**Background**

We make handling equipment for bakeries and food plants and sell it through dealers, who also install and service it. Their customers move heavy vessels on four legs between hoists, in aisles shared with people. They need an autonomous mobile robot cart that carries one vessel without a driver. We expect to sell 300 a year.

**Goals**

- Carry 1500 kg including the deck; a full vessel weighs up to 1350 kg.
- Bring a vessel into place that the hoist lowers up to 30 mm off. Its legs measure 60 mm across the cart and 120 mm along it. Their outer faces are 590 mm apart across, their centres 674 mm apart lengthwise.
- Guard the vessel's 650 mm wide body on both long sides, within 50 mm of it and 600 to 800 mm above the deck, against 1 kN sideways.
- Travel at 2.0 m/s, climb 3% ramps, brake to rest within 1.5 m, and turn on the spot inside a 2.2 m circle.
- Run 10 hours a shift, topping up at our floor dock: two sprung contacts at 80 mm centres, 80 A, rising to 50 mm.
- Hold a 50 litre spill while standing.
- Let staff push a laden cart clear when its power has failed.

**Constraints**

- At most 1350 mm wide over everything, and 850 kg empty with the deck.
- Vessel feet at most 460 mm above the floor.
- 30 mm clear under the cart on a level floor; 10 mm sills and hollows must not cost it its grip.
- Indoors, IP20. The deck is washed with food-plant cleaners.
- ISO 3691-4: people must be detected on every side before the cart turns, with a stop button near each corner.
- Other decks will follow; supply them with 24 V at 10 A and battery voltage at 50 A.
- Dealers have hand tools and a hoist, and no pit.

---

**What the load and the aisle ask**

I budget 525 kg for the base and 150 kg for the deck. With a 1350 kg vessel the cart weighs 2025 kg, or 19.9 kN. Stopping from 2.0 m/s at 1.5 m/s² takes 2²/(2 × 1.5) = 1.33 m and 2025 × 1.5 = 3.0 kN at the floor. A 3% ramp asks 0.6 kN, and rolling at an assumed 2% another 0.4 kN.

To turn on the spot, two driven wheels stand at mid-length. The tray's corners at (595, 778) then sweep a radius of 979 mm. With the driven axle 610 mm nearer one end, the far corners would sweep √(595² + 1388²) = 1510 mm, far outside the 2.2 m circle.

**Grip that follows the load**

Sprung drive wheels between fixed casters are the simple layout. But the springs may not lift the empty cart off its casters, so each wheel gets at most 675 × 9.81 / 2 = 3.3 kN. A laden stop would then need friction of 3.0 / 6.6 = 0.46.

I use rockers instead. Each side has two beams, each pivoted 305 mm from its caster and 305 mm from mid-length. The rear beam carries the drive wheel, and an upright link props the front beam's inner end on it. Equal arms put half the weight on the drive wheels at any load: 5.0 kN each when laden, so the stop needs 0.31.

The pivots lie only 100 mm above the floor, so braking shifts 100/610 = 0.16 of the brake force between wheel and caster. Both drive wheels hang on rear beams, so both sides shift alike and the cart stops straight.

The beams swing ±3° between polyurethane buffers. That takes up 610 × sin 3° = 32 mm between wheel and caster.

**Freeing a dead cart**

The brakes close without current, so on the level, where a cart stays put, the drive wheels are lifted off the floor. An M16 screw on each side pushes the rear beam down, 180 mm beyond its pivot. The thrust is 9.93 kN × 305/180 = 16.8 kN; I design for 18 kN. After 12.5 turns the frame has risen 15 mm, the wheel is 30 mm clear, and the screw's head seats on its plate.

The same thrust pulls the pivot pin down on its keepers. Their four M6 screws take 4.2 kN each; in class 10.9 their proof load is about 17 kN. The casters then carry 5.0 kN each, on twin wheels rated at 500 kg apiece.

On a 3% ramp 0.6 kN beats the 0.4 kN of rolling, so there the drive wheels stay down. A hand-held release, supplied with the cart, plugs into the pendant socket. Its 24 V battery feeds the safety controller and the two brakes with 10 + 2 × 30 = 70 W, or 2.9 A, and the controller opens the brakes only while the pusher grips the release. Its 2 Ah last 40 minutes.

**From motor to floor**

A 250 mm wheel turns at 153 rpm at full speed. Through a 20:1 planetary gearbox the motor runs at 3056 rpm, close to its 3100. Its 6 N m gives 6 × 20 × 0.94 = 113 N m at the wheel; the ramp needs 62. The stop needs 190 N m, and the 16 N m peak gives 301.

The gearbox is rated at 260 N m, with 520 for an emergency stop, so in normal driving the drives hold the motors to 13.8 N m, or 259 N m a wheel. Climbing a 10 mm sill from rest takes 4.97 kN × 49 mm = 243 N m a wheel. The small casters carry half as much: two of them against the sill need 2 × 2.48 × 34/52.5 = 3.2 kN, or about 200 N m a wheel. Both lie within the drives' limit, but a start from there needs good grip. When the cart travels rear first, the sill's edge lies 49 mm nearer the rear beam's pivot. The wheel then carries 9.93 × 305/(610 − 49) = 5.4 kN and asks 265 N m, more than the limit, so the cart must back off and take the sill rolling.

The wheel overhangs the outer bearing by about 40 mm. With the bearings' middles 66 mm apart, the outer one sees 4.97 × 105.5/66 = 7.9 kN; a 32008 taper roller bearing is rated above 50 kN. The gearbox is centred in the spindle housing and screwed to it, so no weld lies between gearbox and axle. The two drives meet back to back with 23 mm between their encoders.

**A deck that catches the vessel**

Each leg drops between two angle posts. They leave about 128 mm lengthwise for the 120 mm leg, and 3 mm outside it. Wings flared at 38° over 50 mm add 39 mm of catch.

Each leg brings 3.3 kN, centred 31 mm inside the edge of the service opening below: 103 N m. The 6 mm foot and the 5 mm tray share it at about 60 MPa. Between the legs the tray shares it with the 6 mm aluminium load plate below, at about 85 MPa over the foot's width. 304 yields at about 210.

The guard rails run 37 mm from the vessel's body, more than the hoist's error and less than the 50 mm allowed. Their uprights stand at the tray's edge and crank inward from about 520 mm above the deck.

A 40 mm rim makes the deck a tray. Threaded collars with caps keep spills off the deck bolts and jacking screws, and the locators' bolts have bonded seals. The deck's plates, tubes and collars are 304 stainless, welded and passivated. Four pads and two end fins complete the tray.

**A frame with no large machining**

At 300 a year, laser-cut S355 plate suits the frame: two 6 mm webs, four bulkheads and an 8 mm top plate. Boring eight pivot seats in a weldment 1.8 m long would need a large mill. Instead the 20 mm hangers are milled as loose plates with open saddles, lined up on a jig bar and welded. The smaller rockers are bored after welding.

Wheel hubs and spindle housings are ductile iron, sand-cast and turned; tyres are polyurethane moulded on the hubs. End covers are thermoformed ABS with 3° of draft, since 600 a year don't carry an injection mould of that size. Side covers are bent aluminium.

**Seeing all round**

Two scanners at opposite corners would be fewest. But the casters sweep a radius of 136 mm, which leaves 595 − 405 − 136 = 54 mm beside them and about 70 mm at the corner itself, and a scanner is 112 mm wide. So one looks out through a slot in each nose, and a compact one watches each long side from under the cover. The cart turns only while all four fields are clear.

**Power, dock and cables**

The battery holds 52.8 V × 80 Ah = 4.2 kWh. The 24 V units draw up to 12 A, or 2.9 kWh in ten hours. At an assumed efficiency of 75%, the 1.3 kWh left drives a laden cart about 9 km against 0.4 kN, so the dock is part of the working day; 80 A refills the battery in about an hour.

Two copper contacts at 80 mm centres hang 35 mm above the floor. Looms run high beside the webs through brush grommets, so the battery lifts out between them. Motor leads have slack for the rockers' swing.

**Assembly and service**

The frame is welded upside down and coated. Complete suspensions go up into the saddles, and the keepers are screwed on from below. Scanners, panels and battery follow, then the covers, load plate and deck.

For service a dealer undoes two antenna couplers and four M16 screws, hoists off the deck, undoes twelve M6 screws and lifts the load plate. Battery, fuses and controls are then reached from above. The price is that even a fuse means removing the deck.

**Check against the brief**

- Payload 1500 kg: to be tested; the deck, wheel bearings and casters hold it by the sums above. Frame, hangers and rockers are still to be calculated.
- Vessel fit and 30 mm catch: met, 42 mm across and 43 mm along.
- Guard: place met, 37 mm from the body and 675 mm up. 1 kN on one upright gives it 158 MPa, under the 210 of yield; the strength of the notched rib at its foot isn't shown and has to be worked out.
- Speed and ramp: the ramp is met by the drives. The motors have only 3100/3056, or 1.4%, of speed in reserve, which 1.8 mm of tyre wear uses up, so 2.0 m/s is missed on tyres worn further. The motors need a faster winding, whose current must suit the servo drives; then the speed is to be tested on worn tyres and a low battery.
- Braking: 1.33 m once the ramp begins, on a floor that gives 0.32 friction in the direction that unloads the drive wheels, or 0.39 down a 3% ramp; to be tested. That leaves 0.17 m, or 0.08 s, for scanner, controller and drives to respond. Their times must be added up, and the cart must slow down harder if they need more.
- Turning circle: met, 1.96 m.
- Ten hours: to be tested; it depends on docking.
- Dock: met, 80 mm centres at 35 mm height, within the 50 mm rise; 25 mm² cables take the 80 A.
- Spill: met standing on the level, about 80 litres to the brim. On a 3% ramp only about 28 stay in; if the buyer, who has to be asked, wants 50 there too, the rim must rise. A hard stop would throw a deep spill over the rim. A float switch in the tray must bring the cart gently to rest and hold it until the spill is mopped up. That is missed: the switch's place and level, a sealed lead that parts when the deck is lifted off, and an input, since the safety controller's are all taken, have to be worked out.
- Pushing clear: met on the level by the jacking screws; push force to be tested. On a 3% ramp the hand-held release opens the brakes. How hard the gearboxes then drag is to be tested.
- Width: met, 1226 mm over the antenna tethers.
- Empty mass: 675 kg budgeted. Adding up the pieces gives nearer 754 kg, still inside 850; to be weighed. It would raise the laden loads above by 4%.
- Vessel feet: met, 412.5 mm.
- Clearance: met, 35 mm.
- Hollows: met, the beams take up 32 mm against 10. Sills: to be tested. From rest against a 10 mm sill the drive wheels ask 243 N m each, or 253 at the added-up mass, where the drives allow 259, and a friction of 0.43. Rear first they ask 265, or 275, so there the cart must back off and take the sill rolling. Unless the buyer agrees to that, the gearbox must be one rated above 275.
- IP20: vents are 10 mm wide; to be tested with the probe.
- Washing: the stainless deck stands the usual alkaline cleaners, but chlorine can pit 304, so the buyer must name the cleaners; the base may only be wiped. The tray has no drain, so washing water must be sucked or mopped out.
- Detection: missed at the corners; elsewhere to be tested. Slivers at the rounded corners stay unseen, an estimated 55 mm deep at the covers' widest and 85 mm at their lower edge. The covers' corners must be built out to where the scanners see, so that no leg fits in between. At the right rear and left front the drive wheel hides from the side scanner all that lies within 613 mm of the cart's centre line, 18 mm beyond the covers. So the corners' form, their moulding and their hold against knocks have to be worked out. The model below has neither these corners nor the float switch, and both hold up its release. The side scanners' plane is only 50 mm up, so it must be levelled and will stop the cart early at ramps. Their fields end at 1.5 m, short of the 50/0.03 = 1.67 m where the plane meets a 3% ramp. But there the ramp lies only 50 − 45 = 5 mm under the plane, so a tilt of 0.2° is enough to stop the cart. Near ramps the controller must choose shorter side fields, whose length is still to be set.
- Stop buttons: met, four, each 273 mm along the side from a tray corner.
- Other decks: met at 24 V, with 22 A of the converter's 25 A in use. At battery voltage a 50 A fuse would leave no reserve at a steady 50 A. At the usual 80% load it takes 50/0.8 = 62.5, so the branch has a 63 A fuse, cables of 16 mm² and contacts rated 63 A; to be tested.
- Dealer service: met. Battery, fuses and controls are reached from above; for the end covers and the suspension, which are screwed from below, the hoist lifts the base by its four M16 threads. Four stands, 500 mm high and rated at 500 kg each, are supplied with the cart and carry it under the webs before anyone reaches beneath. The hoist is then free to hold a suspension while its keepers are undone, and to lower it to the floor. It does so by three slings: two through the top plate's hand slots, round the pivot hubs, and one through the power panel's slot, round the motor. The suspensions, 329 mm tall, are pulled out sideways between the stands.

design.py (build123d, millimetres) builds the pieces and their assembly, and ends with product, the parts list, where each made piece names the folder of its shop programs. Its other words: bodies: what moves as one, the first standing still; joins: how the copies of a body hold; joints: a tree, each at 0 in the pose drawn; stops: copies that meet at the end of a range; loops: pins that close a linkage; couples: gears, screws, belts and cables; rolls: how it runs on the floor; cables: drawn only; order: each copy with the way it comes from, and how far; show: about six seconds of the product at work; along: threaded on before the wire is fixed; carries: the load of its use; yearly: how many are made in a year; spec: the ratings, loads, sizes and flows of such a product; drives: what moves each axis; tools: tool points with their payload; unit: two parts of one bought reducer or screw. Part 1 of 4:

FILE: design.py
"""X runs across it and y along it.

Frame, skin and deck are the same when turned half round about z, so most pieces are placed once and again by HALVES.
The suspension is mirrored: both drive wheels hang on the rear rockers, so that the vehicle brakes straight."""

import functools
import math

from build123d import *


BASE_MASS, DECK_MASS, PAYLOAD = 525, 150, 1500  # kg; the deck's mass is an estimate, and counts toward the payload

# Skin
HALF_WIDTH = 595
APEX = 906  # where the two flanks of an end would meet
FLANK = 13.5  # sweep of each flank
NOSE_R = 350
SEAM = 600  # end cover to side cover
COVER_DRAFT = 3  # of each side, in plan
COVER_WALL = 4
COVER_ROWS = [(60, 13, 27, 150), (124, 3, 8, 136), (188, 0, 0, 130), (252, 0, 1, 140), (316, 0, 9, 180)]  # z, inset of the side, inset of the flanks, corner radius
COVER_LOW, COVER_TOP = COVER_ROWS[0][0], COVER_ROWS[-1][0]
SLOT_HALF, SLOT_TOP, SLOT_R = 478, 124, 4  # the scanner looks out under the cover, over about 180 degrees
GROOVES = [(272, 478, 1), (221, 540, 0.9), (137, 560, 0.5)]  # z, x where each begins, share of the full depth; the lower ones are shallower, to leave the tool
GROOVE_END, GROOVE_R, GROOVE_DEPTH, GROOVE_BLEND = 84, 9, 3.5, 10  # they end so many degrees round the corner
LIGHT_LOW, LIGHT_HIGH, LIGHT_T = 317, 337, 2
STRIP_T, FEED_HOLE, SIDE_FEED, END_FEED = 2, 8, 570, 611  # the light strips under the diffusers; each is fed at one end
BAND_INSET, BAND_T, BAND_LOW = 5, 4, 298
SIDE_T, SIDE_CREASE, SIDE_TUCK, SIDE_LIP = 3, 112, 11, 30
POCKET_Z, POCKET_W, POCKET_H, POCKET_R, POCKET_DEEP = 207, 90, 140, 22, 32
POCKET_WALL, POCKET_FLANGE, POCKET_DRAFT = 4.5, 14, 6
STOP_POCKET_Y, CONTROL_POCKET_Y, CONTROL_PITCH = 505, 383, 56
SIDE_X = HALF_WIDTH - BAND_INSET  # outer face of the frame
SIDE_LEGS = [(s * y, width) for y, width in ((230, 44), (583, 33)) for s in (-1, 1)]
SIDE_SCREWS = [(y, z) for y, _ in SIDE_LEGS for z in (307, 140)]
LUG_TOP, LUG_T, LUG_W, LUG_ROOT, LUG_HOLE = 160, 10, 48, 250, 8  # the wide holes let the cover be set to its seams
COVER_BLOCK_W, COVER_BLOCK_T, COVER_BLOCK_PITCH, COVER_SCREW_SET = 90, 15, 60, 30
COVER_BLOCK, COVER_STRUT = (400, LUG_TOP + COVER_BLOCK_T / 2, 5.6, 1.5, 0), (235, 188, 3, 0, 1)  # x, z, lean and inset of the wall there, gap to the frame
INSERT_D, INSERT_L = 7, 12  # M6 heat-set inserts
COAX_D, COAX_HOLE, COAX_X, COAX_Z = 4, 12, -45, 374  # the antenna lead leaves under the tray's nose
PANEL_HOLE, KNOB_HOLE = 22.5, 48  # for 22 mm panel devices, IEC 60947-5-1, and round the knob of the disconnect

# Deck; heights are above the tray's floor
DECK = 400
TRAY_T = 5
FLOOR = DECK + TRAY_T
TRAY_CORNER, TRAY_NOSE, TRAY_NOSE_HALF = 778, 938, 83
RIM_H = 40
PLATE_T = 10  # uprights
RIB_T, RIB_H, RIB_HALF = 8, 37, 480
RIB_KNEE, RIB_WAIST, RIB_SET = 448, 318, 126  # the end ribs step in round the bolt collars
RIB_NOTCH_H = 8
UPRIGHT_PITCH, UPRIGHT_W = 612, 44
UPRIGHT_HEEL, UPRIGHT_FOOT_H, UPRIGHT_KNEE, UPRIGHT_KNEE_R, UPRIGHT_CRANK = 30, 164, 542, 12, 41
RAIL_X, RAIL_Z, RAIL_D, RAIL_WALL = 386, 675, 48.3, 2.6  # 1 1/2 inch pipe, EN 10217-7
RAIL_HALF, RAIL_SPLAY, RAIL_END, RAIL_CAP_T, RAIL_CAP_R = 660, 20, 170, 5, 3
RAIL_SPIGOT = (42.5, 4)  # of a cap
MID_RAIL_Z, MID_RAIL_D, MID_RAIL_WALL = 405, 30, 2
FIN_T, FIN_H, FIN_BACK, FIN_FRONT, FIN_TOP_R = 15, 300, 783, 862, 22
FIN_SHOULDER, FIN_KNEE = 153, 100
PAD_SIZE, PAD_T, PAD_Y = 130, 5, (92, 602)
LOCATOR_X, LOCATOR_Y = 268, 337
FOOT_W, FOOT_L, FOOT_R, FOOT_T = 108, 184, 5, 6
GASKET_T, GASKET_OUT, GASKET_IN = 2, 2, 4  # a frame that reaches so far beyond the foot's edge, and under it
SHIM_T, TRAY_BOSS_D, TRAY_BOSS_T, BONDED_SEAL = 1.5, 25, 4, (6.7, 8.25, 11, 1)  # seal: bore of its lip, bore and outside of its ring, thickness
FOOT_BOLTS = [(x, y) for x in (-43, 43) for y in (-80, 0, 80)]
POST_T, POST_H, POST_LONG, POST_SHORT = 5, 111, 68, 40
POST_X, POST_Y = 36, 70  # outer corner of each post, from the middle of the foot
FUNNEL_FLARE, FUNNEL_H, FUNNEL_R, FUNNEL_SET = 38, 50, 5, 2  # set in on its post, so that a leg finds no ledge
DECK_BOLTS = [(i * 332, j * 554) for j in (-1, 1) for i in (-1, 1)]
JACK_X, JACK_Y = 382, 485
JACKS = [(JACK_X, JACK_Y), (-JACK_X, JACK_Y)]  # the two further collars lead to the jacking screws
COLLARS = DECK_BOLTS + JACKS
COLLAR_D, COLLAR_BORE, COLLAR_H, COLLAR_THREAD, COLLAR_PITCH = 42, 32, 42, 14, 1.5
CAP_D, CAP_H, CAP_LOW, CAP_BEAD, CAP_BEAD_H = 50, 42, 24, 57, 7
CAP_THREAD, CAP_DEPTH = 22, 34
ANTENNA_Z, ANTENNA_REACH, ANTENNA_T, FORK_OUT, FORK_ROOT, FORK_SLOT = 128, 72, 5, 12, 26, 26
TETHER_D, TETHER_HOLE, TETHER_HOLES = 1.5, 5, [(-36, -26), (4.5, -64)]
EYE_AT, EYE_STUD = (555, -748), 14
ANTENNA_AT, ANTENNA_D, ANTENNA_H = (-16, -52), 34, 64
ANTENNA_THREAD, ANTENNA_STUD = 25, ANTENNA_T + 14  # M25 x 1.5
COUPLER_AT, COUPLER_WAY, COUPLER_L = (-60, -915, 366), (-0.68, -0.45, -0.58), 84
ELBOW = (14, 0, COUPLER_L - 6)  # where the lead leaves the coupler
ANTENNA_LEAD = [(-185, -887, 298), (-292, -848, 260), (-442, -810, 205), (-518, -792, 196), (-574, -750, 206), (-600, -696, 240), (-601, -683, 300), (-601, -671, 455)]  # it hangs round the corner

# Frame
FRAME_T, TOP_T, LOAD_PLATE_T, LOAD_PLATE_INSET = 6, 8, 6, 12
FRAME_TOP = DECK - LOAD_PLATE_T
UNDER = FRAME_TOP - TOP_T  # underside of the top plate
WEB_X, BELLY_TOP = 305, 45  # inner face of each web
TUNNEL_Y, END_Y = 125, 724  # inner faces of the bulkheads
WINDOW_HALF, WINDOWS = 296, [(-700, -136), (-120, 120), (136, 700)]
ARCH_Y, ARCH_TOP, BELLY_NARROW = 490, 150, 262  # room for the casters to swivel
WELL_T, WELL_L, WELL_TOP = 2, 240, 156  # the pans that close the bays there
VENT_W, VENT_PITCH = 10, 16  # no finger passes, IP2X
HAND_SLOT = (34, 120)
NOTCH_HALF, NOTCH_TOP = 80, 220  # room for the gearbox to rise
GROMMET_HOLE, GROMMET_BORE, GROMMET_Z, GROMMET_PITCH, GROMMET_Y = 80, 70, 336, 180, 625
LANE_X = 255  # the looms run beside the webs, so that the battery lifts out between them
LOAD_SCREWS = [(i * x, j * y) for x, y in ((345, 150), (345, 690), (540, 120)) for i in (-1, 1) for j in (-1, 1)]
BOSS_D, DECK_BOSS_H = 40, 25
BLOCK_SIZE, BLOCK_T = 40, 15
TOE_TOP, TOE_T, TOE_HALF, TOE_CORNER, TOE_BUMP_R, TOE_NOSE = 82, 10, 325, 815, 110, 888
GUARD_T, GUARD_W, GUARD_KNEE, GUARD_END, GUARD_Z = 20, 20, (350, -832), 473, 72

# Suspension
ROCKER_X, ROCKER_GAP, CHEEK_T, ROCKER_TOP, ROCKER_LOW, ROCKER_SWING = 405, 80, 10, 220, 55, 3
PIVOT_Y, PIVOT_Z = 305, 100  # halfway to the caster, so the drive wheels carry half the weight; low, so braking shifts little of it
PIVOT_D, PIVOT_BUSH = 30, (30, 34, 26, 42)  # bush: bore, outside, length, flange
HUB_D, HUB_L = 60, 143
HANGER_T, HANGER_FOOT, HANGER_LEG, HANGER_CROTCH, HANGER_GAP = 20, 72, 30, 48, 148
HANGER_HOLES = [(-70, 100), (70, 100)]  # for the mill and the welding jig
KEEPER, KEEPER_PITCH, KEEPER_BITE, KEEPER_GAP, KEEPER_TAP = (66, 18, 20), 46, 5, 1, (17, 21)  # tap: depth of the thread, and of its hole
STOP_ARM, STOP_PLATE_T, STOP_PLATE_W, STOP_PAD = 125, 12, 112, (70, 80, 10)
BUFFER_D, BUFFER_TIP, BUFFER_H = 63, 60, 15
OUTRIGGER_T, OUTRIGGER_FOOT, OUTRIGGER_LEG, OUTRIGGER_EYE = 10, 15, 34, (425, 332, 60)
JACK_ARM, JACK_L, JACK_PROUD, JACK_PITCH, JACK_TIP = JACK_Y - PIVOT_Y, 60, 2, 2, 248  # the ball stands proud of the shank; the tip's height when it is backed off
JACK_TURNS = (-12.5, 18)  # until the head seats on the jack plate, with the wheel lifted, and until the screw leaves its thread
JACK_BALL, JACK_FLAT, JACK_HEAD_HOLE, JACK_KEY_HOLE = 12, 3.3, 28, 20  # the ball's flat lies so far from its centre
JACK_PLATE = (135, 100, 20)
LINK_LOW, LINK_PITCH, LINK_W, LINK_H, LINK_EAR_R = 225, 80, 75, 40, 24
LINK_PIN_D, LINK_BUSH, PIN_GRIP, CLIP_GROOVE = 20, (20, 23, 21.5, 30), 0.04, (19, 1.3)  # groove to DIN 471
RUNNING, RING_GRIP, JOURNAL_GRIP = 0.04, 0.03, 0.02  # play, off the shaft; interference of a taper roller bearing's cup (N7) and cone (m6)
BALL_GRIP, BALL_SLIP = 0.01, 0.02  # interference of a ball bearing's tight rings (K7, k5); play of the outer ring that floats (H7)

# Casters
CASTER_Y, TRAIL, CASTER_D, CASTER_TREAD, CASTER_CROWN, CASTER_HUB, CASTER_BORE = 2 * PIVOT_Y, 60, 125, 50, 3, 60, 20
CASTER_SEAT, CASTER_PLATE = 170, (130, 150, 15)  # underside of the plate, and its sizes
CASTER_BOLTS = [(x, y) for x in (-26, 26) for y in (-45, 45)]
LEG_T, LEG_TOP, LEG_EYE_R, WASHER_T = 20, 132, 26, 3
SWIVEL_D, SWIVEL_FLANGE, SWIVEL_LOW, SWIVEL_HIGH, KINGPIN_DISC = 74, 128, 156, 224.5, (88, 18)  # the nut's washer roofs the housing, 0.5 above it
SWIVEL_BEARING, SWIVEL_CUPS = (30, 55, 17, 13), (182, 208)  # 32006: bore, outside, width, cup; where the cups' backs lie

# Drive; stations are distances from the middle of the vehicle
WHEEL_D, WHEEL_W, WHEEL_X, RIM_D, WHEEL_WEB, WHEEL_DISH = 250, 80, 505, 210, 16, (186, 180)  # the dish at its mouth and its floor
AXLE_Z = WHEEL_D / 2
AXLE_FACE, AXLE_FLANGE, AXLE_FLANGE_T, AXLE_SEAL, AXLE_STUB, AXLE_TIP, WHEEL_PCD = 501, 108, 14, 50, 35, 289, 84
AXLE_BEARING, AXLE_CUPS = (40, 68, 19, 14.5), (409, 456)  # 32008
SPINDLE_D, SPINDLE_FLANGE_T, SPINDLE_PCD, SPINDLE_NOSE, SPINDLE_PILOT, SLEEVE_D = 90, 12, 128, 485, 72, 104
GEAR_RATIO, GEAR_D, GEAR_BACK, GEAR_FLANGE, GEAR_FLANGE_T, GEAR_PCD, GEAR_SPLIT = 20, 120, 233, 160, 10, 145, 275
MOTOR_D, MOTOR_FLANGE, MOTOR_FLANGE_T, MOTOR_PCD, MOTOR_PILOT, MOTOR_BACK = 140, 175, 12, 160, 80, 118
GLAND_AT, GLAND_D, GLAND_H, MOTOR_CABLE = 137, 25, 27, 15
STATOR_D, STATOR_BORE, STACK, ROTOR_BORE = 115, 87, (153, 203), 40
MOTOR_BEARING, MOTOR_BEARINGS_AT = (25, 52, 15), (111, 214)  # 6205
WAVE_WASHER, WAVES = (43.5, 51.6, 0.6, 2.4), 3  # for a 6205: bore, outside, thickness, height as fitted; 4.8 high when free
SHIELD_D, SHIELD_FACE, SHIELD_PCD, SHIELD_TAP = 146, 102, 127.5, (12, 15)  # depth of the thread, and of its hole
INPUT_D, INPUT_TIP = 19, 267
BRAKE_D, BRAKE_L, BRAKE_PCD, BRAKE_BORE, BRAKE_TAP = 128, 48.4, 112, 20, (10.5, 12.5)
ENCODER_PLATE_T, ENCODER_D, ENCODER_L, ENCODER_PCD, ENCODER_BORE = 4, 58, 28, 68, 12
COUPLING_T, COUPLING_W, COUPLING_H = 0.3, 32, 10  # the spring that holds the encoder's body from turning
AXLE_KEY, INPUT_KEY, BRAKE_KEY, ENCODER_KEY = (10, 8, 50, 5, 317), (6, 6, 25, 3.5, 252), (6, 6, 14, 3.5, 91), (4, 4, 16, 2.5, 28)  # DIN 6885 A: width, height, length, depth in the shaft; station
KEY_GRIP = 0.02  # the keyways are P9
MOTOR_RATED, MOTOR_PEAK, GEAR_EFFICIENCY, TOP_SPEED = 6, 16, 0.94, 2000  # N m, N m, share, mm a second

# Electrics
PANEL_T, POWER_PANEL_Z, POWER_PANEL_HALF, CONTROL_PANEL_HALF = 6, 245, WINDOW_HALF - 2, 256
POWER_BLOCKS = [(x, y) for x in (-130, 130) for y in (-105, 105)]
CONTROL_BLOCKS = [(x, y) for x in (-215, 215) for y in (160, 680)]
BATTERY, BATTERY_Y = (440, 360, 200), -365
BATTERY_BLOCKS = [(x, BATTERY_Y + y) for x in (-180, 180) for y in (-198, 198)]
BAY_FLOOR = BELLY_TOP + BLOCK_T
UNITS = {  # width, length, height, screws, sockets, cooling fins
    "Servo drive": (170, 90, 45, 4, 6, 0),
    "Contactor": (76, 44, 66, 2, 3, 0),
    "Precharge unit": (70, 36, 36, 2, 3, 0),
    "Fuse holder": (110, 40, 30, 2, 2, 0),
    "Branch fuses": (90, 36, 24, 2, 4, 0),
    "Computer": (220, 160, 75, 4, 9, 9),
    "Safety controller": (200, 90, 100, 4, 22, 0),
    "Radio": (130, 90, 45, 4, 6, 4),
    "Converter": (160, 110, 55, 4, 7, 6),
    "Inertial unit": (40, 40, 25, 2, 1, 0),
    "Sounder": (50, 50, 40, 2, 1, 0),
    "Attachment socket": (90, 50, 90, 2, 4, 0),
}
UNIT_EAR, UNIT_FOOT, SOCKET_H = 14, 3, 8
ATTACHMENT_Z, OUTLET, OUTLET_SET = 355, (76, 40), 58  # the outlet stands up through the load plate, so far from the rear bulkhead
DISCONNECT, DISCONNECT_NECK, DISCONNECT_PITCH, DISCONNECT_STUDS, STUD_L = (70, 70, 42), 30, 56, 38, 20
MAIN_CABLE = 16  # 70 mm2
BOARD, BOARD_AT, BOARD_T, BOARD_SPACER = (170, 110), (140, 430), 1.6, 10
BOARD_HOLES = [(x, y) for x in (-80, 0, 80) for y in (-50, 50)]
BOARD_PLUGS = {
    "supply": (-76, -16), "fan 1": (-18, 44), "fan 2": (18, 44), "sounder": (38, 44),
    "light 1": (-18, -44), "light 2": (18, -44), "light 3": (38, -44), "light 4": (58, -44), "bus": (76, 0),
}
FAN, FAN_T, FAN_PITCH, FAN_BORE, FAN_Z = 120, 25, 105, 116, 300
SCANNER_Y, SCANNER_TOP, SCANNER, SCANNER_HOOD, SCANNER_PITCH = 804, 215, (112, 124, 87), (92, 42), 70
SCANNER_SOCKETS = (25, 55)  # under its top: supply and safety outputs, Ethernet
SCANNER_BRACKET_T, SCANNER_BRACKET_W, SCANNER_SCREWS = 4, 100, [(x, z) for x in (-32, 32) for z in (248, 278)]
SIDE_SCANNER_AT, SIDE_SCANNER, SIDE_SCANNER_HOOD = (517, -440, 130), (80, 80, 62), (56, 33)  # one to each long side; it looks out under the covers, 50 above the floor
SIDE_SCANNER_MOUNT, SIDE_SCANNER_PITCH, SIDE_SCANNER_SPIGOT, SIDE_SCANNER_SOCKET = 18, 48, (10, 3), (-22, -20)  # a spigot between two screws in its back, so far under its top
SIDE_BRACKET_H, SIDE_BRACKET_EDGE, SIDE_BRACKET_CRANK, SIDE_BRACKET_AIR = 52, 14, 60, 3
SIDE_BRACKET_RISE, SIDE_BRACKET_PITCH, SIDE_BRACKET_SLOT = 32, 72, 9  # a dowel between two screws in a hanger, so far above the pivot
DOWEL_D, DOWEL_L, DOWEL_DEEP, DOWEL_GRIP, LOCATING_PLAY = 6, 20, 13, 0.02, 0.3  # ISO 2338; the play is that of a laser-cut hole
CHARGE_Y, CHARGE_BLOCK, CHARGE_SCREWS = -635, (200, 124, 12), [(x, y) for x in (-86, 86) for y in (-36, 36)]
CONTACT, CONTACT_X, CONTACT_PITCH, CONTACT_AIR = (44, 84, 10), 40, 44, 8
CONTACT_POST = (14, 20, 12)  # shank, head, height of the head
POST_TOP = CHARGE_BLOCK[2] + 0.3 + CONTACT_POST[2]
DEVICE_BLOCK, PLUG_H = (38, 30, 47), 8  # behind a panel device: width, height, depth; a plug on a board

EDGE_BREAK = 0.5  # at 45 degrees, on those cut edges of the large plates that a hand meets
RELIEF, RELIEF_DEPTH = 3.15, 2.4  # behind a thread of 1.5 pitch: its width, and what it takes off the diameter
CLEAR = {3: 3.4, 4: 4.5, 5: 5.5, 6: 6.6, 8: 9, 10: 11, 16: 17.5}  # ISO 273, medium
COUNTERSINK = {5: 11.3, 6: 13.5, 8: 18, 10: 22.5}  # for ISO 10642
LARGE_WASHER, KINGPIN_WASHER = (6.4, 18, 1.6), (21, 60, 4)  # ISO 7093, M6 and M20: bore, outside, thickness


UP = (Align.CENTER, Align.CENTER, Align.MIN)
DOWN = (Align.CENTER, Align.CENTER, Align.MAX)
HALVES = [Rot(0, 0, 0), Rot(0, 0, 180)]
BOTH = (-1, 1)


def sin(degrees):
    return math.sin(math.radians(degrees))


def cos(degrees):
    return math.cos(math.radians(degrees))


def tan(degrees):
    return math.tan(math.radians(degrees))


def mirrored(points):
    """The right half of an outline, and its left half."""
    return [*points, *[(-x, y) for x, y in reversed(points) if x]]


def circle_of(diameter, count, first=0):
    return [(diameter / 2 * cos(first + 360 * k / count), diameter / 2 * sin(first + 360 * k / count)) for k in range(count)]


def grid(across, along):
    return [(i * across / 2, j * along / 2) for i in BOTH for j in BOTH]


def bent_strip(points, radii, thickness):
    """The section of a strip whose one face follows the points, round these radii; the metal lies to their left."""
    with BuildSketch(mode=Mode.PRIVATE) as section:
        with BuildLine():
            FilletPolyline(*points, radius=radii)
            offset(amount=thickness, side=Side.LEFT)
        make_face()
    return section.sketch


def edges_broken(blank, free):
    """A plate with those of its level edges broken that free picks; a break runs on round the corners' radii."""
    with BuildPart() as plate:
        add(blank)
        chamfer(plate.edges().filter_by(Plane.XY).filter_by(free), EDGE_BREAK)
    return plate.part


def underneath(edge):
    """On a plate's lower face, and not round a screw hole."""
    return edge.center().Z < EDGE_BREAK and not edge.is_closed


def turned(profile, lead_in=0.6):
    """The half section of a turned piece from its (diameter, z) corners, with a lead-in at each square outside corner."""
    corners = [Vector(d / 2, z) for d, z in profile]
    sense = sum(a.cross(b).Z for a, b in zip(corners, corners[1:] + corners[:1]))
    points = []
    for k, here in enumerate(corners):
        before, after = here - corners[k - 1], corners[(k + 1) % len(corners)] - here
        outside = before.cross(after).Z * sense > 0 and abs(before.normalized().dot(after.normalized())) < 0.2
        if lead_in and here.X and outside and min(before.length, after.length) > 2.2 * lead_in:
            points += [here - before.normalized() * lead_in, here + after.normalized() * lead_in]
        else:
            points.append(here)
    with BuildSketch(Plane.XZ, mode=Mode.PRIVATE) as section:
        Polygon(*(points if sense > 0 else points[::-1]), align=None)
    return section.sketch


def revolved(profile, lead_in=0.6):
    with BuildPart(mode=Mode.PRIVATE) as body:
        revolve(turned(profile, lead_in), Axis.Z)
    return body.part


def ring(bore, outside, low, high, lead_in=0.6):
    return revolved([(bore, low), (outside, low), (outside, high), (bore, high)], lead_in)


def circle_at(body, diameter, z):
    """The edge of a turned piece at this corner of its profile."""
    return min(body.edges().filter_by(GeomType.CIRCLE), key=lambda edge: abs(2 * edge.radius - diameter) + abs(edge.arc_center.Z - z))


def blind_hole(diameter, tap_drill, thread, depth):
    """What a drill and a tap take away under z = 0; the thread stands at its major diameter."""
    step = [(diameter, -thread), (tap_drill, -thread)] if tap_drill < diameter else []
    return revolved([(0, 0), (diameter, 0), *step, (tap_drill, -depth), (0, -depth - tap_drill / 2 / tan(59))], 0)


def key_seat(key, shaft):
    """The plane of a keyway's floor, on the +y side of a shaft along z."""
    return Plane((0, shaft / 2 - key[3], key[4]), x_dir=(0, 0, 1), z_dir=(0, 1, 0))


def key_outline(key, shaft):
    with BuildSketch(key_seat(key, shaft), mode=Mode.PRIVATE) as slot:
        SlotOverall(key[2], key[0] - KEY_GRIP)
    return slot.sketch


# Skin


def end_plan(side, flanks, radius, inset=0, back=SEAM):
    """One end in plan, from the left seam to the right one: its corners and their radii."""
    x, apex = HALF_WIDTH - side - inset, APEX - (flanks + inset) / cos(FLANK)
    corner_y = (apex - (x + SEAM * tan(COVER_DRAFT)) * tan(FLANK)) / (1 - tan(COVER_DRAFT) * tan(FLANK))
    corner_x, back_x = x - (corner_y - SEAM) * tan(COVER_DRAFT), x - (back - SEAM) * tan(COVER_DRAFT)
    return [(-back_x, -back), (-corner_x, -corner_y), (0, -apex), (corner_x, -corner_y), (back_x, -back)], [radius - inset, NOSE_R - inset, radius - inset]


def band_plan(inset):
    return end_plan(*COVER_ROWS[-1][1:], inset)


@functools.cache
def end_body(inset):
    """The end cover's outer form, or with its wall as the inset the room inside it."""
    with BuildPart(mode=Mode.PRIVATE) as body:
        for z, *row in COVER_ROWS:
            points, radii = end_plan(*row, inset, back=SEAM - 5 - inset)
            with BuildSketch(Plane.XY.offset(z)):
                with BuildLine():
                    FilletPolyline(*points, radius=radii)
                    Line(points[-1], points[0])
                make_face()
        loft()
    return body.part


@functools.cache
def groove_tools(grow):
    """Round-ended beads that sink the grooves into both corners."""
    beads = []
    for z, start, share in GROOVES:
        out = GROOVE_R - share * GROOVE_DEPTH
        level = section(end_body(0), section_by=Plane.XY.offset(z), mode=Mode.PRIVATE)
        corner = max((e for e in level.edges() if e.center().X > 0), key=lambda e: e.center().X - e.center().Y)
        arc = Edge.make_three_point_arc(*(corner @ t for t in (0, 0.5, 1)))
        first = math.degrees(math.asin((start - arc.arc_center.X) / arc.radius))
        with BuildPart(mode=Mode.PRIVATE) as bead:
            with BuildSketch(Plane.XZ):
                with Locations((arc.radius + out, 0)):
                    Circle(GROOVE_R + grow)
            revolve(axis=Axis.Z, revolution_arc=GROOVE_END - first)
            for end in (0, GROOVE_END - first):
                with Locations(Rot(0, 0, end) * Pos(arc.radius + out, 0) * Rot(90 if end == 0 else -90, 0, 0)):
                    Sphere(GROOVE_R + grow, arc_size1=0, align=UP)
        right = Pos(arc.arc_center) * Rot(0, 0, first - 90) * bead.part
        beads += [right, right.mirror(Plane.YZ)]
    return beads


def grooved_body(inset):
    with BuildPart(mode=Mode.PRIVATE) as body:
        add(end_body(inset))
        add(groove_tools(inset), mode=Mode.SUBTRACT)
        skin = {edge for face in body.faces().filter_by(GeomType.BSPLINE) for edge in face.edges()}
        fillet([edge for face in body.faces().filter_by(lambda f: f.geom_type in (GeomType.TORUS, GeomType.SPHERE)) for edge in face.edges() if edge in skin], GROOVE_BLEND - inset)
    return body.part


def make_end_cover():
    with BuildPart() as cover:
        add(grooved_body(0))
        add(grooved_body(COVER_WALL), mode=Mode.SUBTRACT)
        split(bisect_by=Plane.XZ.offset(SEAM + 1), keep=Keep.TOP)
        with BuildSketch(Plane.XZ):
            with Locations((0, SLOT_TOP)):
                RectangleRounded(2 * SLOT_HALF, SLOT_TOP, SLOT_R, align=(Align.CENTER, Align.MAX))
        extrude(amount=APEX, mode=Mode.SUBTRACT)
    return cover.part


def end_layer(inset, thickness):
    with BuildPart() as layer:
        extrude(bent_strip(*band_plan(inset - thickness), thickness), amount=LIGHT_HIGH - LIGHT_LOW, dir=(0, 0, 1))
    return layer.part


def side_layer(thickness):
    with BuildPart() as layer:
        with BuildSketch():
            Rectangle(2 * SEAM - 2, LIGHT_HIGH - LIGHT_LOW)
        extrude(amount=thickness)
    return layer.part


def make_end_diffuser():
    """Opal acrylic, heated to 160 C and bent over a form."""
    return end_layer(BAND_INSET - STRIP_T, LIGHT_T)


def make_side_diffuser():
    return side_layer(LIGHT_T)


def side_cover_blank():
    """The right one, in place: flat on the side rail, tucked in below, with a lip."""
    x, low = SIDE_X + SIDE_T, SIDE_X + SIDE_T - SIDE_TUCK
    with BuildPart() as cover:
        section = bent_strip([(low - SIDE_LIP, COVER_LOW), (low, COVER_LOW), (x, SIDE_CREASE), (x, COVER_TOP)], [2 * SIDE_T] * 2, SIDE_T)
        extrude(Plane.XZ * section, amount=SEAM - 0.5, both=True)
        with BuildSketch(Plane.YZ.offset(SIDE_X)):
            with Locations(*[(s * y, POCKET_Z) for y in (STOP_POCKET_Y, CONTROL_POCKET_Y) for s in BOTH]):
                RectangleRounded(POCKET_W, POCKET_H, POCKET_R)
            with Locations(*SIDE_SCREWS):
                Circle(CLEAR[6] / 2)
        extrude(amount=SIDE_T, mode=Mode.SUBTRACT)
    return cover.part


def make_side_cover():
    with BuildPart() as cover:
        add(side_cover_blank())
        lip, *_, outside = cover.faces().filter_by(Axis.X).sort_by(Axis.X)
        cut = [edge for edge in outside.edges() if edge.center().Z > SIDE_CREASE + SIDE_T and not edge.is_closed]  # top, pockets and both ends, down to the lip
        chamfer(cut + lip.edges().filter_by(Axis.Y), EDGE_BREAK)
    return cover.part


def pocket_body(grow):
    """The hollow of a pocket, or with its wall as grow its outside; the mouth lies on z = 0."""
    with BuildPart(mode=Mode.PRIVATE) as body:
        with BuildSketch():
            RectangleRounded(POCKET_W + 2 * grow, POCKET_H + 2 * grow, POCKET_R + grow)
        extrude(amount=POCKET_DEEP + grow, dir=(0, 0, -1), taper=POCKET_DRAFT)
        fillet(body.edges().group_by(Axis.Z)[0], 6 + grow)
    return body.part


CONTROL_HOLES = [(0, s * CONTROL_PITCH / 2) for s in BOTH]


def pocket(holes, diameter=PANEL_HOLE):
    with BuildPart() as cup:
        with BuildSketch():
            Rectangle(POCKET_W + 2 * POCKET_FLANGE, POCKET_H + 2 * POCKET_FLANGE)
        extrude(amount=-POCKET_WALL)
        add(pocket_body(POCKET_WALL))
        add(pocket_body(0), mode=Mode.SUBTRACT)
        with Locations(*holes):
            Hole(diameter / 2)
    return cup.part


def make_stop_pocket():
    return pocket([(0, 0)])


def make_control_pocket():
    return pocket(CONTROL_HOLES)


def make_switch_pocket():
    return pocket([(0, 0)], KNOB_HOLE)


COVER_SCREWS = [(s * COVER_BLOCK_PITCH / 2, -COVER_SCREW_SET) for s in BOTH]


def prop_length(prop):
    x, _, _, inset, gap = prop
    return APEX - (COVER_WALL + inset + 0.15) / cos(FLANK) - x * tan(FLANK) - END_Y - FRAME_T - gap


def cover_prop(prop, hand):
    """Glued inside an end cover, with its square end toward the frame."""
    length = prop_length(prop)
    with BuildPart(mode=Mode.PRIVATE) as bar:
        Box(COVER_BLOCK_W, 2 * length, COVER_BLOCK_T, align=(Align.CENTER, Align.MAX, Align.CENTER))
        split(bisect_by=Plane((0, -length), z_dir=(-hand * tan(FLANK), 1, tan(prop[2]))), keep=Keep.TOP)
    return bar.part


def cover_block(hand):
    with BuildPart() as block:
        add(cover_prop(COVER_BLOCK, hand))
        with Locations(*COVER_SCREWS):
            Hole(INSERT_D / 2)
    return block.part


def make_right_cover_block():
    return cover_block(1)


def make_left_cover_block():
    return cover_block(-1)


def make_right_cover_strut():
    """Passes a knock on the nose to the bulkhead."""
    return cover_prop(COVER_STRUT, 1)


def make_left_cover_strut():
    return cover_prop(COVER_STRUT, -1)


# Deck


TRAY_END = mirrored([(HALF_WIDTH, -TRAY_CORNER), (TRAY_NOSE_HALF, -TRAY_NOSE)])
TRAY_SWEEP = math.degrees(math.atan2(TRAY_NOSE - TRAY_CORNER, HALF_WIDTH - TRAY_NOSE_HALF))
LOCATORS = [(i * LOCATOR_X, j * LOCATOR_Y) for j in BOTH for i in BOTH]
LOCATOR_BOLTS = [(x + u, y + v) for x, y in LOCATORS for u, v in FOOT_BOLTS]
UPRIGHT_X = HALF_WIDTH - TRAY_T  # the uprights stand against the rim


def tray_floor_blank():
    with BuildPart() as floor:
        with BuildSketch():
            Polygon(*TRAY_END[::-1], *[(x, -y) for x, y in TRAY_END], align=None)
            with Locations(*DECK_BOLTS):
                Circle(CLEAR[16] / 2, mode=Mode.SUBTRACT)
            with Locations(*JACKS):
                Circle(JACK_KEY_HOLE / 2, mode=Mode.SUBTRACT)
            with Locations(EYE_AT):
                Circle(CLEAR[6] / 2, mode=Mode.SUBTRACT)
            with Locations(*LOCATOR_BOLTS):
                Circle(6 / 2, mode=Mode.SUBTRACT)  # M6
        extrude(amount=TRAY_T)
    return floor.part


def make_tray_floor():
    return edges_broken(tray_floor_blank(), underneath)  # the upper edge lies in the rim's seam


def end_rim_blank():
    with BuildPart() as rim:
        extrude(bent_strip(TRAY_END[::-1], [2 * TRAY_T] * 2, TRAY_T), amount=RIM_H, dir=(0, 0, 1))
    return rim.part


def make_end_rim():
    return edges_broken(end_rim_blank(), lambda edge: edge.center().Z > RIM_H / 2 and edge.length > 2 * TRAY_T)  # along the top


def side_rim_blank():
    with BuildPart() as rim:
        with BuildSketch():  # welded on: longer than the brake
            Rectangle(2 * (TRAY_CORNER - TRAY_T * cos(TRAY_SWEEP)), RIM_H, align=(Align.CENTER, Align.MIN))
        extrude(amount=TRAY_T)
    return rim.part


def make_side_rim():
    return edges_broken(side_rim_blank(), lambda edge: edge.center().Y > RIM_H - EDGE_BREAK)  # along the top


def upright_blank():
    inner, head = UPRIGHT_X - UPRIGHT_W, UPRIGHT_X - RAIL_X
    inner_knee = UPRIGHT_KNEE - UPRIGHT_W * tan((90 - UPRIGHT_CRANK) / 2)
    top = (RAIL_X + 22, UPRIGHT_KNEE + (head - 22) * tan(UPRIGHT_CRANK))
    with BuildPart() as upright:
        with BuildSketch() as side:
            Polygon((RIB_HALF, 0), (UPRIGHT_X - UPRIGHT_HEEL, 0), (UPRIGHT_X, UPRIGHT_HEEL), (UPRIGHT_X, UPRIGHT_KNEE), top, (RAIL_X, RAIL_Z),
                    (RAIL_X, inner_knee + (inner - RAIL_X) * tan(UPRIGHT_CRANK)), (inner, inner_knee), (inner, UPRIGHT_FOOT_H), (RIB_HALF, RIB_H), align=None)
            fillet(side.vertices().group_by(Axis.X)[-1].sort_by(Axis.Y)[-1], UPRIGHT_KNEE_R)
            with Locations((RAIL_X, RAIL_Z)):
                Circle(RAIL_D / 2 + 0.15, mode=Mode.SUBTRACT)
        extrude(amount=PLATE_T / 2, both=True)
    return upright.part


def make_upright():
    return edges_broken(upright_blank(), lambda edge: edge.geom_type == GeomType.LINE and edge.center().Y > RIB_H)  # foot and saddle are welded


def middle_rib_blank():
    with BuildPart() as rib:
        with BuildSketch():
            Rectangle(2 * RIB_HALF, RIB_H, align=(Align.CENTER, Align.MIN))
            with Locations((-145, 0), (145, 0)):  # the tray drains through these
                RectangleRounded(104, 2 * RIB_NOTCH_H, 6, mode=Mode.SUBTRACT)
            with Locations((0, RIB_H)):
                RectangleRounded(PAD_SIZE + 6, RIB_H, 3, mode=Mode.SUBTRACT)
        extrude(amount=RIB_T / 2, both=True)
    return rib.part


def make_middle_rib():
    return edges_broken(middle_rib_blank(), lambda edge: edge.center().Y > RIB_H / 2 + EDGE_BREAK)  # along the top, and through its notch


def end_rib_blank():
    face = -UPRIGHT_PITCH - RIB_T / 2
    line = mirrored([(RIB_HALF, face), (RIB_KNEE, face), (RIB_WAIST, face + RIB_SET)])[::-1]
    slant = math.degrees(math.atan2(RIB_SET, RIB_KNEE - RIB_WAIST))
    with BuildPart() as rib:
        extrude(bent_strip(line, [2 * RIB_T, RIB_T, RIB_T, 2 * RIB_T], RIB_T), amount=RIB_H, dir=(0, 0, 1))
        notches = [(Pos(0, face + RIB_SET), PAD_SIZE)]
        notches += [(Pos(s * (RIB_KNEE + RIB_WAIST) / 2, face + RIB_SET / 2) * Rot(0, 0, -s * slant), 90) for s in BOTH]
        for place, length in notches:  # the tray drains through these
            with BuildSketch(place * Rot(90, 0, 0)):
                RectangleRounded(length, 2 * RIB_NOTCH_H, 6)
            extrude(amount=2 * RIB_T, both=True, mode=Mode.SUBTRACT)
    return rib.part


def make_end_rib():
    return edges_broken(end_rib_blank(), lambda edge: edge.center().Z > RIB_H / 2 and edge.length > 2 * RIB_T)  # along the top


def rail_tube(length, start, end):
    """Pipe along z, with its two ends mitred by these angles about y."""
    with BuildPart() as tube:
        with BuildSketch(Plane.XY.offset(-RAIL_D)):
            Circle(RAIL_D / 2)
            Circle(RAIL_D / 2 - RAIL_WALL, mode=Mode.SUBTRACT)
        extrude(amount=length + 2 * RAIL_D)
        split(bisect_by=Plane.XY.rotated((0, start, 0)), keep=Keep.TOP)
        split(bisect_by=Plane((0, 0, length), z_dir=(sin(end), 0, cos(end))), keep=Keep.BOTTOM)
    return tube.part


def make_top_rail():
    return rail_tube(2 * RAIL_HALF, -RAIL_SPLAY / 2, RAIL_SPLAY / 2)


def make_rail_end():
    return rail_tube(RAIL_END, -RAIL_SPLAY / 2, 0)


def make_rail_cap():
    spigot, length = RAIL_SPIGOT
    with BuildPart() as cap:
        revolve(turned([(0, -length), (spigot, -length), (spigot, 0), (RAIL_D, 0), (RAIL_D, RAIL_CAP_T), (0, RAIL_CAP_T)], 0), Axis.Z)
        fillet(circle_at(cap, RAIL_D, RAIL_CAP_T), RAIL_CAP_R)
    return cap.part


def make_middle_rail():
    with BuildPart() as rail:
        with BuildSketch():
            Circle(MID_RAIL_D / 2)
            Circle(MID_RAIL_D / 2 - MID_RAIL_WALL, mode=Mode.SUBTRACT)
        extrude(amount=UPRIGHT_PITCH - PLATE_T)
    return rail.part


def make_fin():
    toe = TRAY_NOSE - TRAY_T
    with BuildPart() as fin:
        with BuildSketch() as side:
            Polygon((FIN_BACK, 0), (toe - RIB_NOTCH_H, 0), (toe, RIB_NOTCH_H), (toe, RIM_H), (FIN_FRONT, FIN_KNEE), (FIN_FRONT, FIN_H), (FIN_FRONT - 2 * FIN_TOP_R, FIN_H), (FIN_BACK, FIN_SHOULDER), align=None)
            fillet(side.vertices().group_by(Axis.Y)[-1], FIN_TOP_R)
        extrude(amount=FIN_T / 2, both=True)
    return fin.part


def make_tray_pad():
    with BuildPart() as pad:
        with BuildSketch():
            RectangleRounded(PAD_SIZE, PAD_SIZE, 3)
        extrude(amount=PAD_T)
    return pad.part


def make_tray_boss():
    # Welded under the tray and tapped with it, so that a bolt has 7.5 mm of thread
    with BuildPart() as boss:
        Cylinder(TRAY_BOSS_D / 2, TRAY_BOSS_T, align=UP)
        Hole(6 / 2)  # M6
    return boss.part


def foot_outline(grow):
    with BuildSketch(mode=Mode.PRIVATE) as outline:
        RectangleRounded(FOOT_W + 2 * grow, FOOT_L + 2 * grow, max(2, FOOT_R + grow))
    return outline.sketch


def foot_plate(thickness, grow):
    with BuildPart() as plate:
        with BuildSketch():
            add(foot_outline(grow))
            with Locations(*FOOT_BOLTS):
                Circle(CLEAR[6] / 2, mode=Mode.SUBTRACT)
        extrude(amount=thickness)
    return plate.part


def make_locator_foot():
    return foot_plate(FOOT_T, 0)


def make_locator_shim():
    # Takes the load and the bolts' clamp, and leaves the gasket round it squeezed by a quarter
    return foot_plate(SHIM_T, -GASKET_IN - 1)


def make_locator_gasket():
    with BuildPart() as gasket:
        with BuildSketch():
            add(foot_outline(GASKET_OUT))
            add(foot_outline(-GASKET_IN), mode=Mode.SUBTRACT)
        extrude(amount=GASKET_T)
    return gasket.part


def make_locator_post():
    """An angle with its outer corner on the z axis; turned over, it serves for the other hand."""
    with BuildPart() as post:
        extrude(bent_strip([(0, -POST_SHORT), (0, 0), (-POST_LONG, 0)], [2 * POST_T], POST_T), amount=POST_H / 2, both=True)
    return post.part


def funnel(hand):
    """Two wings, folded along the line that rises outward from a post's corner."""
    ridge = Vector(hand * tan(FUNNEL_FLARE), tan(FUNNEL_FLARE), 1).normalized()
    wings = [(Vector(-hand, 0, 0), POST_LONG - FUNNEL_SET), (Vector(0, -1, 0), POST_SHORT - FUNNEL_SET)]
    fold = math.degrees(math.acos(sin(FUNNEL_FLARE) ** 2))
    setback = 2 * POST_T * tan(fold / 2)
    across = [(edge - ridge * edge.dot(ridge)).normalized() for edge, _ in wings]
    inward = (across[0] + across[1]).normalized()
    last = FUNNEL_H / ridge.Z
    with BuildPart() as wing:
        for (edge, length), away in zip(wings, across):
            foot = edge * length
            rise = (ridge - edge * edge.dot(ridge)) * last
            root = away * setback
            corners = [root - ridge * (root.Z / ridge.Z), foot, foot + rise, root + ridge * (last - root.Z / ridge.Z)]
            normal = ridge.cross(away)
            outline = Face(Wire.make_polygon(corners))
            extrude(outline.fillet_2d(FUNNEL_R, outline.vertices().sort_by_distance(corners[2])[:1]), amount=POST_T, dir=normal if normal.dot(inward) > 0 else -normal)
        centre = inward * (2 * POST_T / cos(fold / 2))
        low, high, inside = corners[0] + ridge * 2.5, corners[3], (centre - root) / 2  # the bend starts clear of the post
        seam = Face(Wire.make_polygon([low, high, high + inside, low + inside]))
        revolve(seam, Axis(centre, ridge * (1 if (root - centre).cross(across[0] * setback - centre).dot(ridge) > 0 else -1)), fold)
    return wing.part


def make_right_funnel():
    return funnel(1)


def make_left_funnel():
    return funnel(-1)


def make_bolt_collar():
    # Keeps spills away from a deck bolt or a jacking screw; thread M42 x 1.5
    seat, relief, neck = COLLAR_D + 3, COLLAR_D - RELIEF_DEPTH, COLLAR_H - COLLAR_THREAD
    return revolved([(COLLAR_BORE, 0), (seat, 0), (seat, CAP_LOW), (relief, CAP_LOW), (relief, neck), (COLLAR_D, neck), (COLLAR_D, COLLAR_H), (COLLAR_BORE, COLLAR_H)])


def make_bolt_cap():
    core = COLLAR_D - COLLAR_PITCH
    with BuildPart() as cap:
        with BuildSketch(Plane.XZ) as half:
            Polygon(*[(d / 2, z) for d, z in [(COLLAR_D, 0), (CAP_BEAD, 0), (CAP_BEAD, CAP_BEAD_H), (CAP_D, CAP_BEAD_H), (CAP_D, CAP_H), (0, CAP_H), (0, CAP_DEPTH),
                                               (core, CAP_DEPTH), (core, CAP_THREAD), (COLLAR_D, CAP_THREAD)]], align=None)
            fillet(half.vertices().group_by(Axis.X)[-1], 3)
            fillet(half.vertices().group_by(Axis.Y)[-1].sort_by(Axis.X)[-1], 5)
        revolve(axis=Axis.Z)
    return cap.part

def make_antenna_bracket():
    """A fork that stands out from an end upright; the antenna's stud is clamped in its slot."""
    with BuildPart() as bracket:
        with BuildSketch() as top:
            Polygon((-UPRIGHT_W, 0), (-UPRIGHT_W, -ANTENNA_REACH), (FORK_OUT, -ANTENNA_REACH), (FORK_OUT, -FORK_ROOT), (0, -FORK_ROOT / 2), (0, 0), align=None)
            with Locations((ANTENNA_AT[0], -ANTENNA_REACH)):
                SlotOverall(2 * (ANTENNA_REACH - FORK_ROOT), FORK_SLOT, rotation=90, mode=Mode.SUBTRACT)
            fillet(top.vertices().group_by(Axis.Y)[0], 3)
            with Locations(*TETHER_HOLES):
                Circle(TETHER_HOLE / 2, mode=Mode.SUBTRACT)
        extrude(amount=ANTENNA_T)
    return bracket.part


# Frame: one weldment, powder-coated


WEB_OUT = WEB_X + FRAME_T
BUFFER_TOP = ROCKER_TOP + STOP_PLATE_T + BUFFER_H
OUTRIGGER_LOW = PIVOT_Z + (BUFFER_TOP - PIVOT_Z) * cos(ROCKER_SWING) + (STOP_ARM + BUFFER_TIP / 2) * sin(ROCKER_SWING) + STOP_PAD[2]
KEEPER_AT = HANGER_GAP / 2 + HANGER_T / 2  # middle of each hanger, from the middle of the rocker
PIN_FLAT = PIVOT_D / 2 - KEEPER_BITE  # under the pin's axis
WEB_GROMMETS = [-GROMMET_Y, GROMMET_Y, PIVOT_Y]
HAND_SLOTS = grid(2 * ROCKER_X, 2 * PIVOT_Y)
LIGHT_Z = (LIGHT_LOW + LIGHT_HIGH) / 2


def whole_plan(inset):
    points, radii = band_plan(inset)
    with BuildSketch(mode=Mode.PRIVATE) as plan:
        with BuildLine():
            FilletPolyline(*points, *[(-x, -y) for x, y in points], radius=[0, *radii, 0] * 2, close=True)
        make_face()
    return plan.sketch


def end_feed():
    """Where the lead of a light strip passes an end band; z points outward."""
    return Plane((SIDE_X - (END_FEED - SEAM) * tan(COVER_DRAFT), -END_FEED, LIGHT_Z), z_dir=(cos(COVER_DRAFT), -sin(COVER_DRAFT), 0))


def coax_port():
    """Where the antenna lead passes the nose of an end band; z points outward."""
    points, radii = band_plan(BAND_INSET)
    centre, out = Vector(0, points[2][1] + radii[1] / cos(FLANK), COAX_Z), Vector(COAX_X, -math.sqrt(radii[1] ** 2 - COAX_X**2))
    return Plane(centre + out, z_dir=out)


def make_top_plate():
    with BuildPart() as plate:
        with BuildSketch():
            add(whole_plan(BAND_INSET))
            for near, far in WINDOWS:
                with Locations((0, (near + far) / 2)):
                    RectangleRounded(2 * WINDOW_HALF, far - near, 8, mode=Mode.SUBTRACT)
            with Locations(*DECK_BOLTS):
                Circle(CLEAR[16] / 2, mode=Mode.SUBTRACT)
            with Locations(*JACKS):
                Circle(JACK_HEAD_HOLE / 2, mode=Mode.SUBTRACT)
            with Locations(*HAND_SLOTS):
                SlotOverall(*HAND_SLOT[::-1], rotation=90, mode=Mode.SUBTRACT)
            with Locations(*LOAD_SCREWS):
                Circle(6 / 2, mode=Mode.SUBTRACT)  # M6
        extrude(amount=TOP_T)
    return plate.part


def make_load_plate():
    """Carries the deck, and lifts off by its hand slots for service."""
    with BuildPart() as plate:
        with BuildSketch():
            add(whole_plan(BAND_INSET + LOAD_PLATE_INSET))
            with Locations(*DECK_BOLTS):
                Circle(CLEAR[16] / 2, mode=Mode.SUBTRACT)
            with Locations(*JACKS):
                Circle(JACK_KEY_HOLE / 2, mode=Mode.SUBTRACT)
            with Locations(*LOCATOR_BOLTS):  # room for the tray's bosses and their welds
                Circle(TRAY_BOSS_D / 2 + 4, mode=Mode.SUBTRACT)
            with Locations(*HAND_SLOTS):
                SlotOverall(*HAND_SLOT[::-1], rotation=90, mode=Mode.SUBTRACT)
            with Locations((0, END_Y - OUTLET_SET)):  # a powered attachment plugs in here; this deck has no use for it, and covers it
                RectangleRounded(OUTLET[0] + 4, OUTLET[1] + 4, 8, mode=Mode.SUBTRACT)
        extrude(amount=LOAD_PLATE_T)
        with Locations(*[(x, y, LOAD_PLATE_T) for x, y in LOAD_SCREWS]):
            CounterSinkHole(CLEAR[6] / 2, COUNTERSINK[6] / 2, counter_sink_angle=90)
    return plate.part


def web_blank():
    end = END_Y + FRAME_T
    with BuildPart() as web:
        with BuildSketch() as side:
            Polygon(*mirrored([(NOTCH_HALF, NOTCH_TOP), (NOTCH_HALF, BELLY_TOP), (ARCH_Y, BELLY_TOP), (ARCH_Y, ARCH_TOP), (end, ARCH_TOP), (end, UNDER)]), align=None)
            fillet([v for v in side.vertices() if (round(abs(v.X)), round(v.Y)) in ((NOTCH_HALF, NOTCH_TOP), (ARCH_Y, ARCH_TOP))], 25)
            with Locations(*[(y, GROMMET_Z) for y in WEB_GROMMETS]):
                Circle(GROMMET_HOLE / 2, mode=Mode.SUBTRACT)
        extrude(amount=FRAME_T)
    return web.part


def make_web():
    return edges_broken(web_blank(), lambda edge: edge.center().Y < NOTCH_TOP)  # the bottom, with its notch and arches


def bulkhead_blank(grommets):
    with BuildSketch(mode=Mode.PRIVATE) as blank:
        with Locations((0, BELLY_TOP)):
            Rectangle(2 * WEB_X, UNDER - BELLY_TOP, align=(Align.CENTER, Align.MIN))
        with Locations(*[(x, GROMMET_Z) for x in grommets]):
            Circle(GROMMET_HOLE / 2, mode=Mode.SUBTRACT)
    return blank.sketch


def make_tunnel_bulkhead():
    with BuildPart() as bulkhead:
        with BuildSketch():
            add(bulkhead_blank((-LANE_X, 0, LANE_X)))
            with Locations((-140, AXLE_Z + 10), (140, AXLE_Z + 10)), GridLocations(VENT_PITCH, 0, 12, 1):  # cooling air passes the motors
                SlotOverall(90, VENT_W, rotation=90, mode=Mode.SUBTRACT)
        extrude(amount=FRAME_T)
    return bulkhead.part


BULKHEAD_THREADS = [(GROMMET_PITCH + x, FAN_Z + z) for x, z in grid(FAN_PITCH, FAN_PITCH)] + [(s * (UNITS["Attachment socket"][0] + UNIT_EAR) / 2, ATTACHMENT_Z) for s in BOTH]


def end_bulkhead_blank():
    with BuildPart() as bulkhead:
        with BuildSketch():
            add(bulkhead_blank([-GROMMET_PITCH]))
            for x in range(-3 * VENT_PITCH, 4 * VENT_PITCH, VENT_PITCH):  # the fan's guard
                with Locations((GROMMET_PITCH + x, FAN_Z)):
                    SlotOverall(round(math.sqrt(FAN_BORE**2 - 4 * x**2)), VENT_W, rotation=90, mode=Mode.SUBTRACT)
            with Locations(*BULKHEAD_THREADS):
                Circle(4 / 2, mode=Mode.SUBTRACT)  # M4
            with Locations(*SCANNER_SCREWS):
                Circle(6 / 2, mode=Mode.SUBTRACT)  # M6
        extrude(amount=FRAME_T)
    return bulkhead.part


def make_end_bulkhead():
    return edges_broken(end_bulkhead_blank(), lambda edge: abs(edge.center().X) > WEB_X - EDGE_BREAK or edge.center().Y < BELLY_TOP + EDGE_BREAK)  # sides and bottom stand free in the arches


def belly_outline():
    wide, near, far = WEB_OUT + OUTRIGGER_FOOT, TUNNEL_Y - 6, END_Y + FRAME_T + 6
    with BuildSketch(mode=Mode.PRIVATE) as blank:
        Polygon(*mirrored([(BELLY_NARROW, -far), (BELLY_NARROW, -ARCH_Y - 50), (wide, -ARCH_Y), (wide, -near)]), align=None)
        with Locations((-wide, -PIVOT_Y), (wide, -PIVOT_Y)):  # a pivot pin and its keeper pass here
            RectangleRounded(2 * OUTRIGGER_FOOT, KEEPER[0] + 30, 6, mode=Mode.SUBTRACT)
    return blank.sketch


def belly_blank():
    with BuildPart() as belly:
        with BuildSketch():
            add(belly_outline())
            with Locations((0, CHARGE_Y)):  # the charge contacts reach down through it
                RectangleRounded(2 * CONTACT_X + CONTACT[0] + 2 * CONTACT_AIR, CONTACT[1] + 2 * CONTACT_AIR, 10, mode=Mode.SUBTRACT)
                with Locations(*CHARGE_SCREWS):
                    Circle(6 / 2, mode=Mode.SUBTRACT)  # M6
        extrude(amount=FRAME_T)
    return belly.part


def rear_belly_blank():
    with BuildPart() as belly:
        extrude(belly_outline(), amount=FRAME_T)
    return belly.part


def make_belly():
    return edges_broken(belly_blank(), underneath)


def make_rear_belly():
    return edges_broken(rear_belly_blank(), underneath)


def make_wheel_well():
    """A pan behind the arch of a web, which lies on x = 0."""
    deep, relief = WEB_X - BELLY_NARROW + WELL_T, 3 * WELL_T
    with BuildPart() as pan:
        with BuildSketch(Plane.XY.offset(BELLY_TOP)):  # back and end walls
            RectangleRounded(2 * deep, WELL_L, 2 * WELL_T)
            RectangleRounded(2 * (deep - WELL_T), WELL_L - 2 * WELL_T, WELL_T, mode=Mode.SUBTRACT)
        extrude(amount=WELL_TOP - relief - BELLY_TOP)
        with BuildSketch(Plane.XZ):  # roof
            with Locations((0, WELL_TOP - relief)):
                RectangleRounded(2 * deep, 2 * relief, 2 * WELL_T)
                RectangleRounded(2 * (deep - WELL_T), 2 * (relief - WELL_T), WELL_T, mode=Mode.SUBTRACT)
                Rectangle(2 * deep, relief, align=(Align.CENTER, Align.MAX), mode=Mode.SUBTRACT)
        extrude(amount=WELL_L / 2 - relief, both=True)
        split(bisect_by=Plane.YZ, keep=Keep.BOTTOM)
    return pan.part


def toe_plate_blank():
    """Shields the scanner from below."""
    back = END_Y + FRAME_T
    with BuildPart() as plate:
        with BuildSketch():
            Polygon(*mirrored([(0, -TOE_CORNER - TOE_HALF * tan(FLANK - 2.5)), (TOE_HALF, -TOE_CORNER), (TOE_HALF, -back - 45), (WEB_X - 12, -back)]), align=None)
            with Locations((0, TOE_BUMP_R - TOE_NOSE)):
                Circle(TOE_BUMP_R)
            with Locations((0, -back)):
                Rectangle(2 * WEB_X, TOE_BUMP_R, align=(Align.CENTER, Align.MIN), mode=Mode.SUBTRACT)
        extrude(amount=TOE_T)
    return plate.part


def make_toe_plate():
    return edges_broken(toe_plate_blank(), lambda edge: edge.center().Y < -END_Y - FRAME_T - EDGE_BREAK)  # the back is welded


def make_caster_guard():
    x, y = GUARD_KNEE
    tip = y + (GUARD_END - x) * tan(FLANK)
    with BuildPart() as guard:
        with BuildSketch() as top:
            Polygon((TOE_HALF, -TOE_CORNER + 1.5 * GUARD_W), (TOE_HALF, -TOE_CORNER), (x, y), (GUARD_END, tip), (GUARD_END, tip + GUARD_W), (x + 6, y + GUARD_W + 2), align=None)
            fillet([v for v in top.vertices() if v.X > TOE_HALF + 1], 5)
        extrude(amount=GUARD_T / 2, both=True)
    return guard.part


def side_rail_blank():
    leg_low = min(z for _, z in SIDE_SCREWS) - 15
    with BuildPart() as rail:
        with BuildSketch():
            with Locations((0, UNDER)):
                Rectangle(2 * SEAM - 1, UNDER - BAND_LOW, align=(Align.CENTER, Align.MAX))
                for y, width in SIDE_LEGS:
                    with Locations((y, 0)):
                        RectangleRounded(width, UNDER - leg_low, 8, align=(Align.CENTER, Align.MAX))
            with Locations((SIDE_FEED, LIGHT_Z)):
                Circle(FEED_HOLE / 2, mode=Mode.SUBTRACT)
            with Locations(*SIDE_SCREWS):
                Circle(6 / 2, mode=Mode.SUBTRACT)  # M6
        extrude(amount=FRAME_T)
    return rail.part


def make_side_rail():
    return edges_broken(side_rail_blank(), lambda edge: edge.center().Y < UNDER - EDGE_BREAK and not edge.is_closed)  # the top is welded


def end_band_blank():
    with BuildPart() as band:
        extrude(Pos(0, 0, BAND_LOW) * bent_strip(*band_plan(BAND_INSET), BAND_T), amount=UNDER - BAND_LOW, dir=(0, 0, 1))
        with Locations(end_feed()):
            Cylinder(FEED_HOLE / 2, 4 * BAND_T, mode=Mode.SUBTRACT)
        with Locations(coax_port()):
            Cylinder(COAX_HOLE / 2, 4 * BAND_T, mode=Mode.SUBTRACT)
    return band.part


def make_end_band():
    with BuildPart() as band:
        add(end_band_blank())
        bottom = band.edges().group_by(Axis.Z)[0].filter_by(lambda edge: edge.length > 2 * BAND_T)
        ends = band.edges().filter_by(Axis.Z).filter_by_position(Axis.Y, -SEAM - 1, 0)
        chamfer(bottom + ends, EDGE_BREAK)
    return band.part


def make_outrigger():
    """Ties web, hangers and side rail together. Its leg runs down to the belly, so that the web isn't bent out of its plane."""
    outer, leg, hanger = SIDE_X - FRAME_T, WEB_OUT + OUTRIGGER_LEG, ROCKER_X + HANGER_GAP / 2 + HANGER_T
    with BuildPart() as outrigger:
        with BuildSketch() as side:
            Polygon((WEB_OUT, UNDER), (WEB_OUT, BELLY_TOP), (WEB_OUT + OUTRIGGER_FOOT, BELLY_TOP), (leg, ROCKER_TOP), (leg, OUTRIGGER_LOW), (hanger, OUTRIGGER_LOW),
                    (hanger + BAND_LOW - OUTRIGGER_LOW, BAND_LOW), (outer, BAND_LOW), (outer, UNDER), align=None)
            fillet(side.vertices().sort_by_distance((leg, OUTRIGGER_LOW))[0], 20)
            with Locations(OUTRIGGER_EYE[:2]):
                Circle(OUTRIGGER_EYE[2] / 2, mode=Mode.SUBTRACT)
        extrude(amount=OUTRIGGER_T / 2, both=True)
    return outrigger.part


def make_stop_pad():
    """Welded under an outrigger; the whole face of a buffer lands on it."""
    with BuildPart() as pad:
        with BuildSketch():
            RectangleRounded(*STOP_PAD[:2], 6)
        extrude(amount=STOP_PAD[2])
    return pad.part
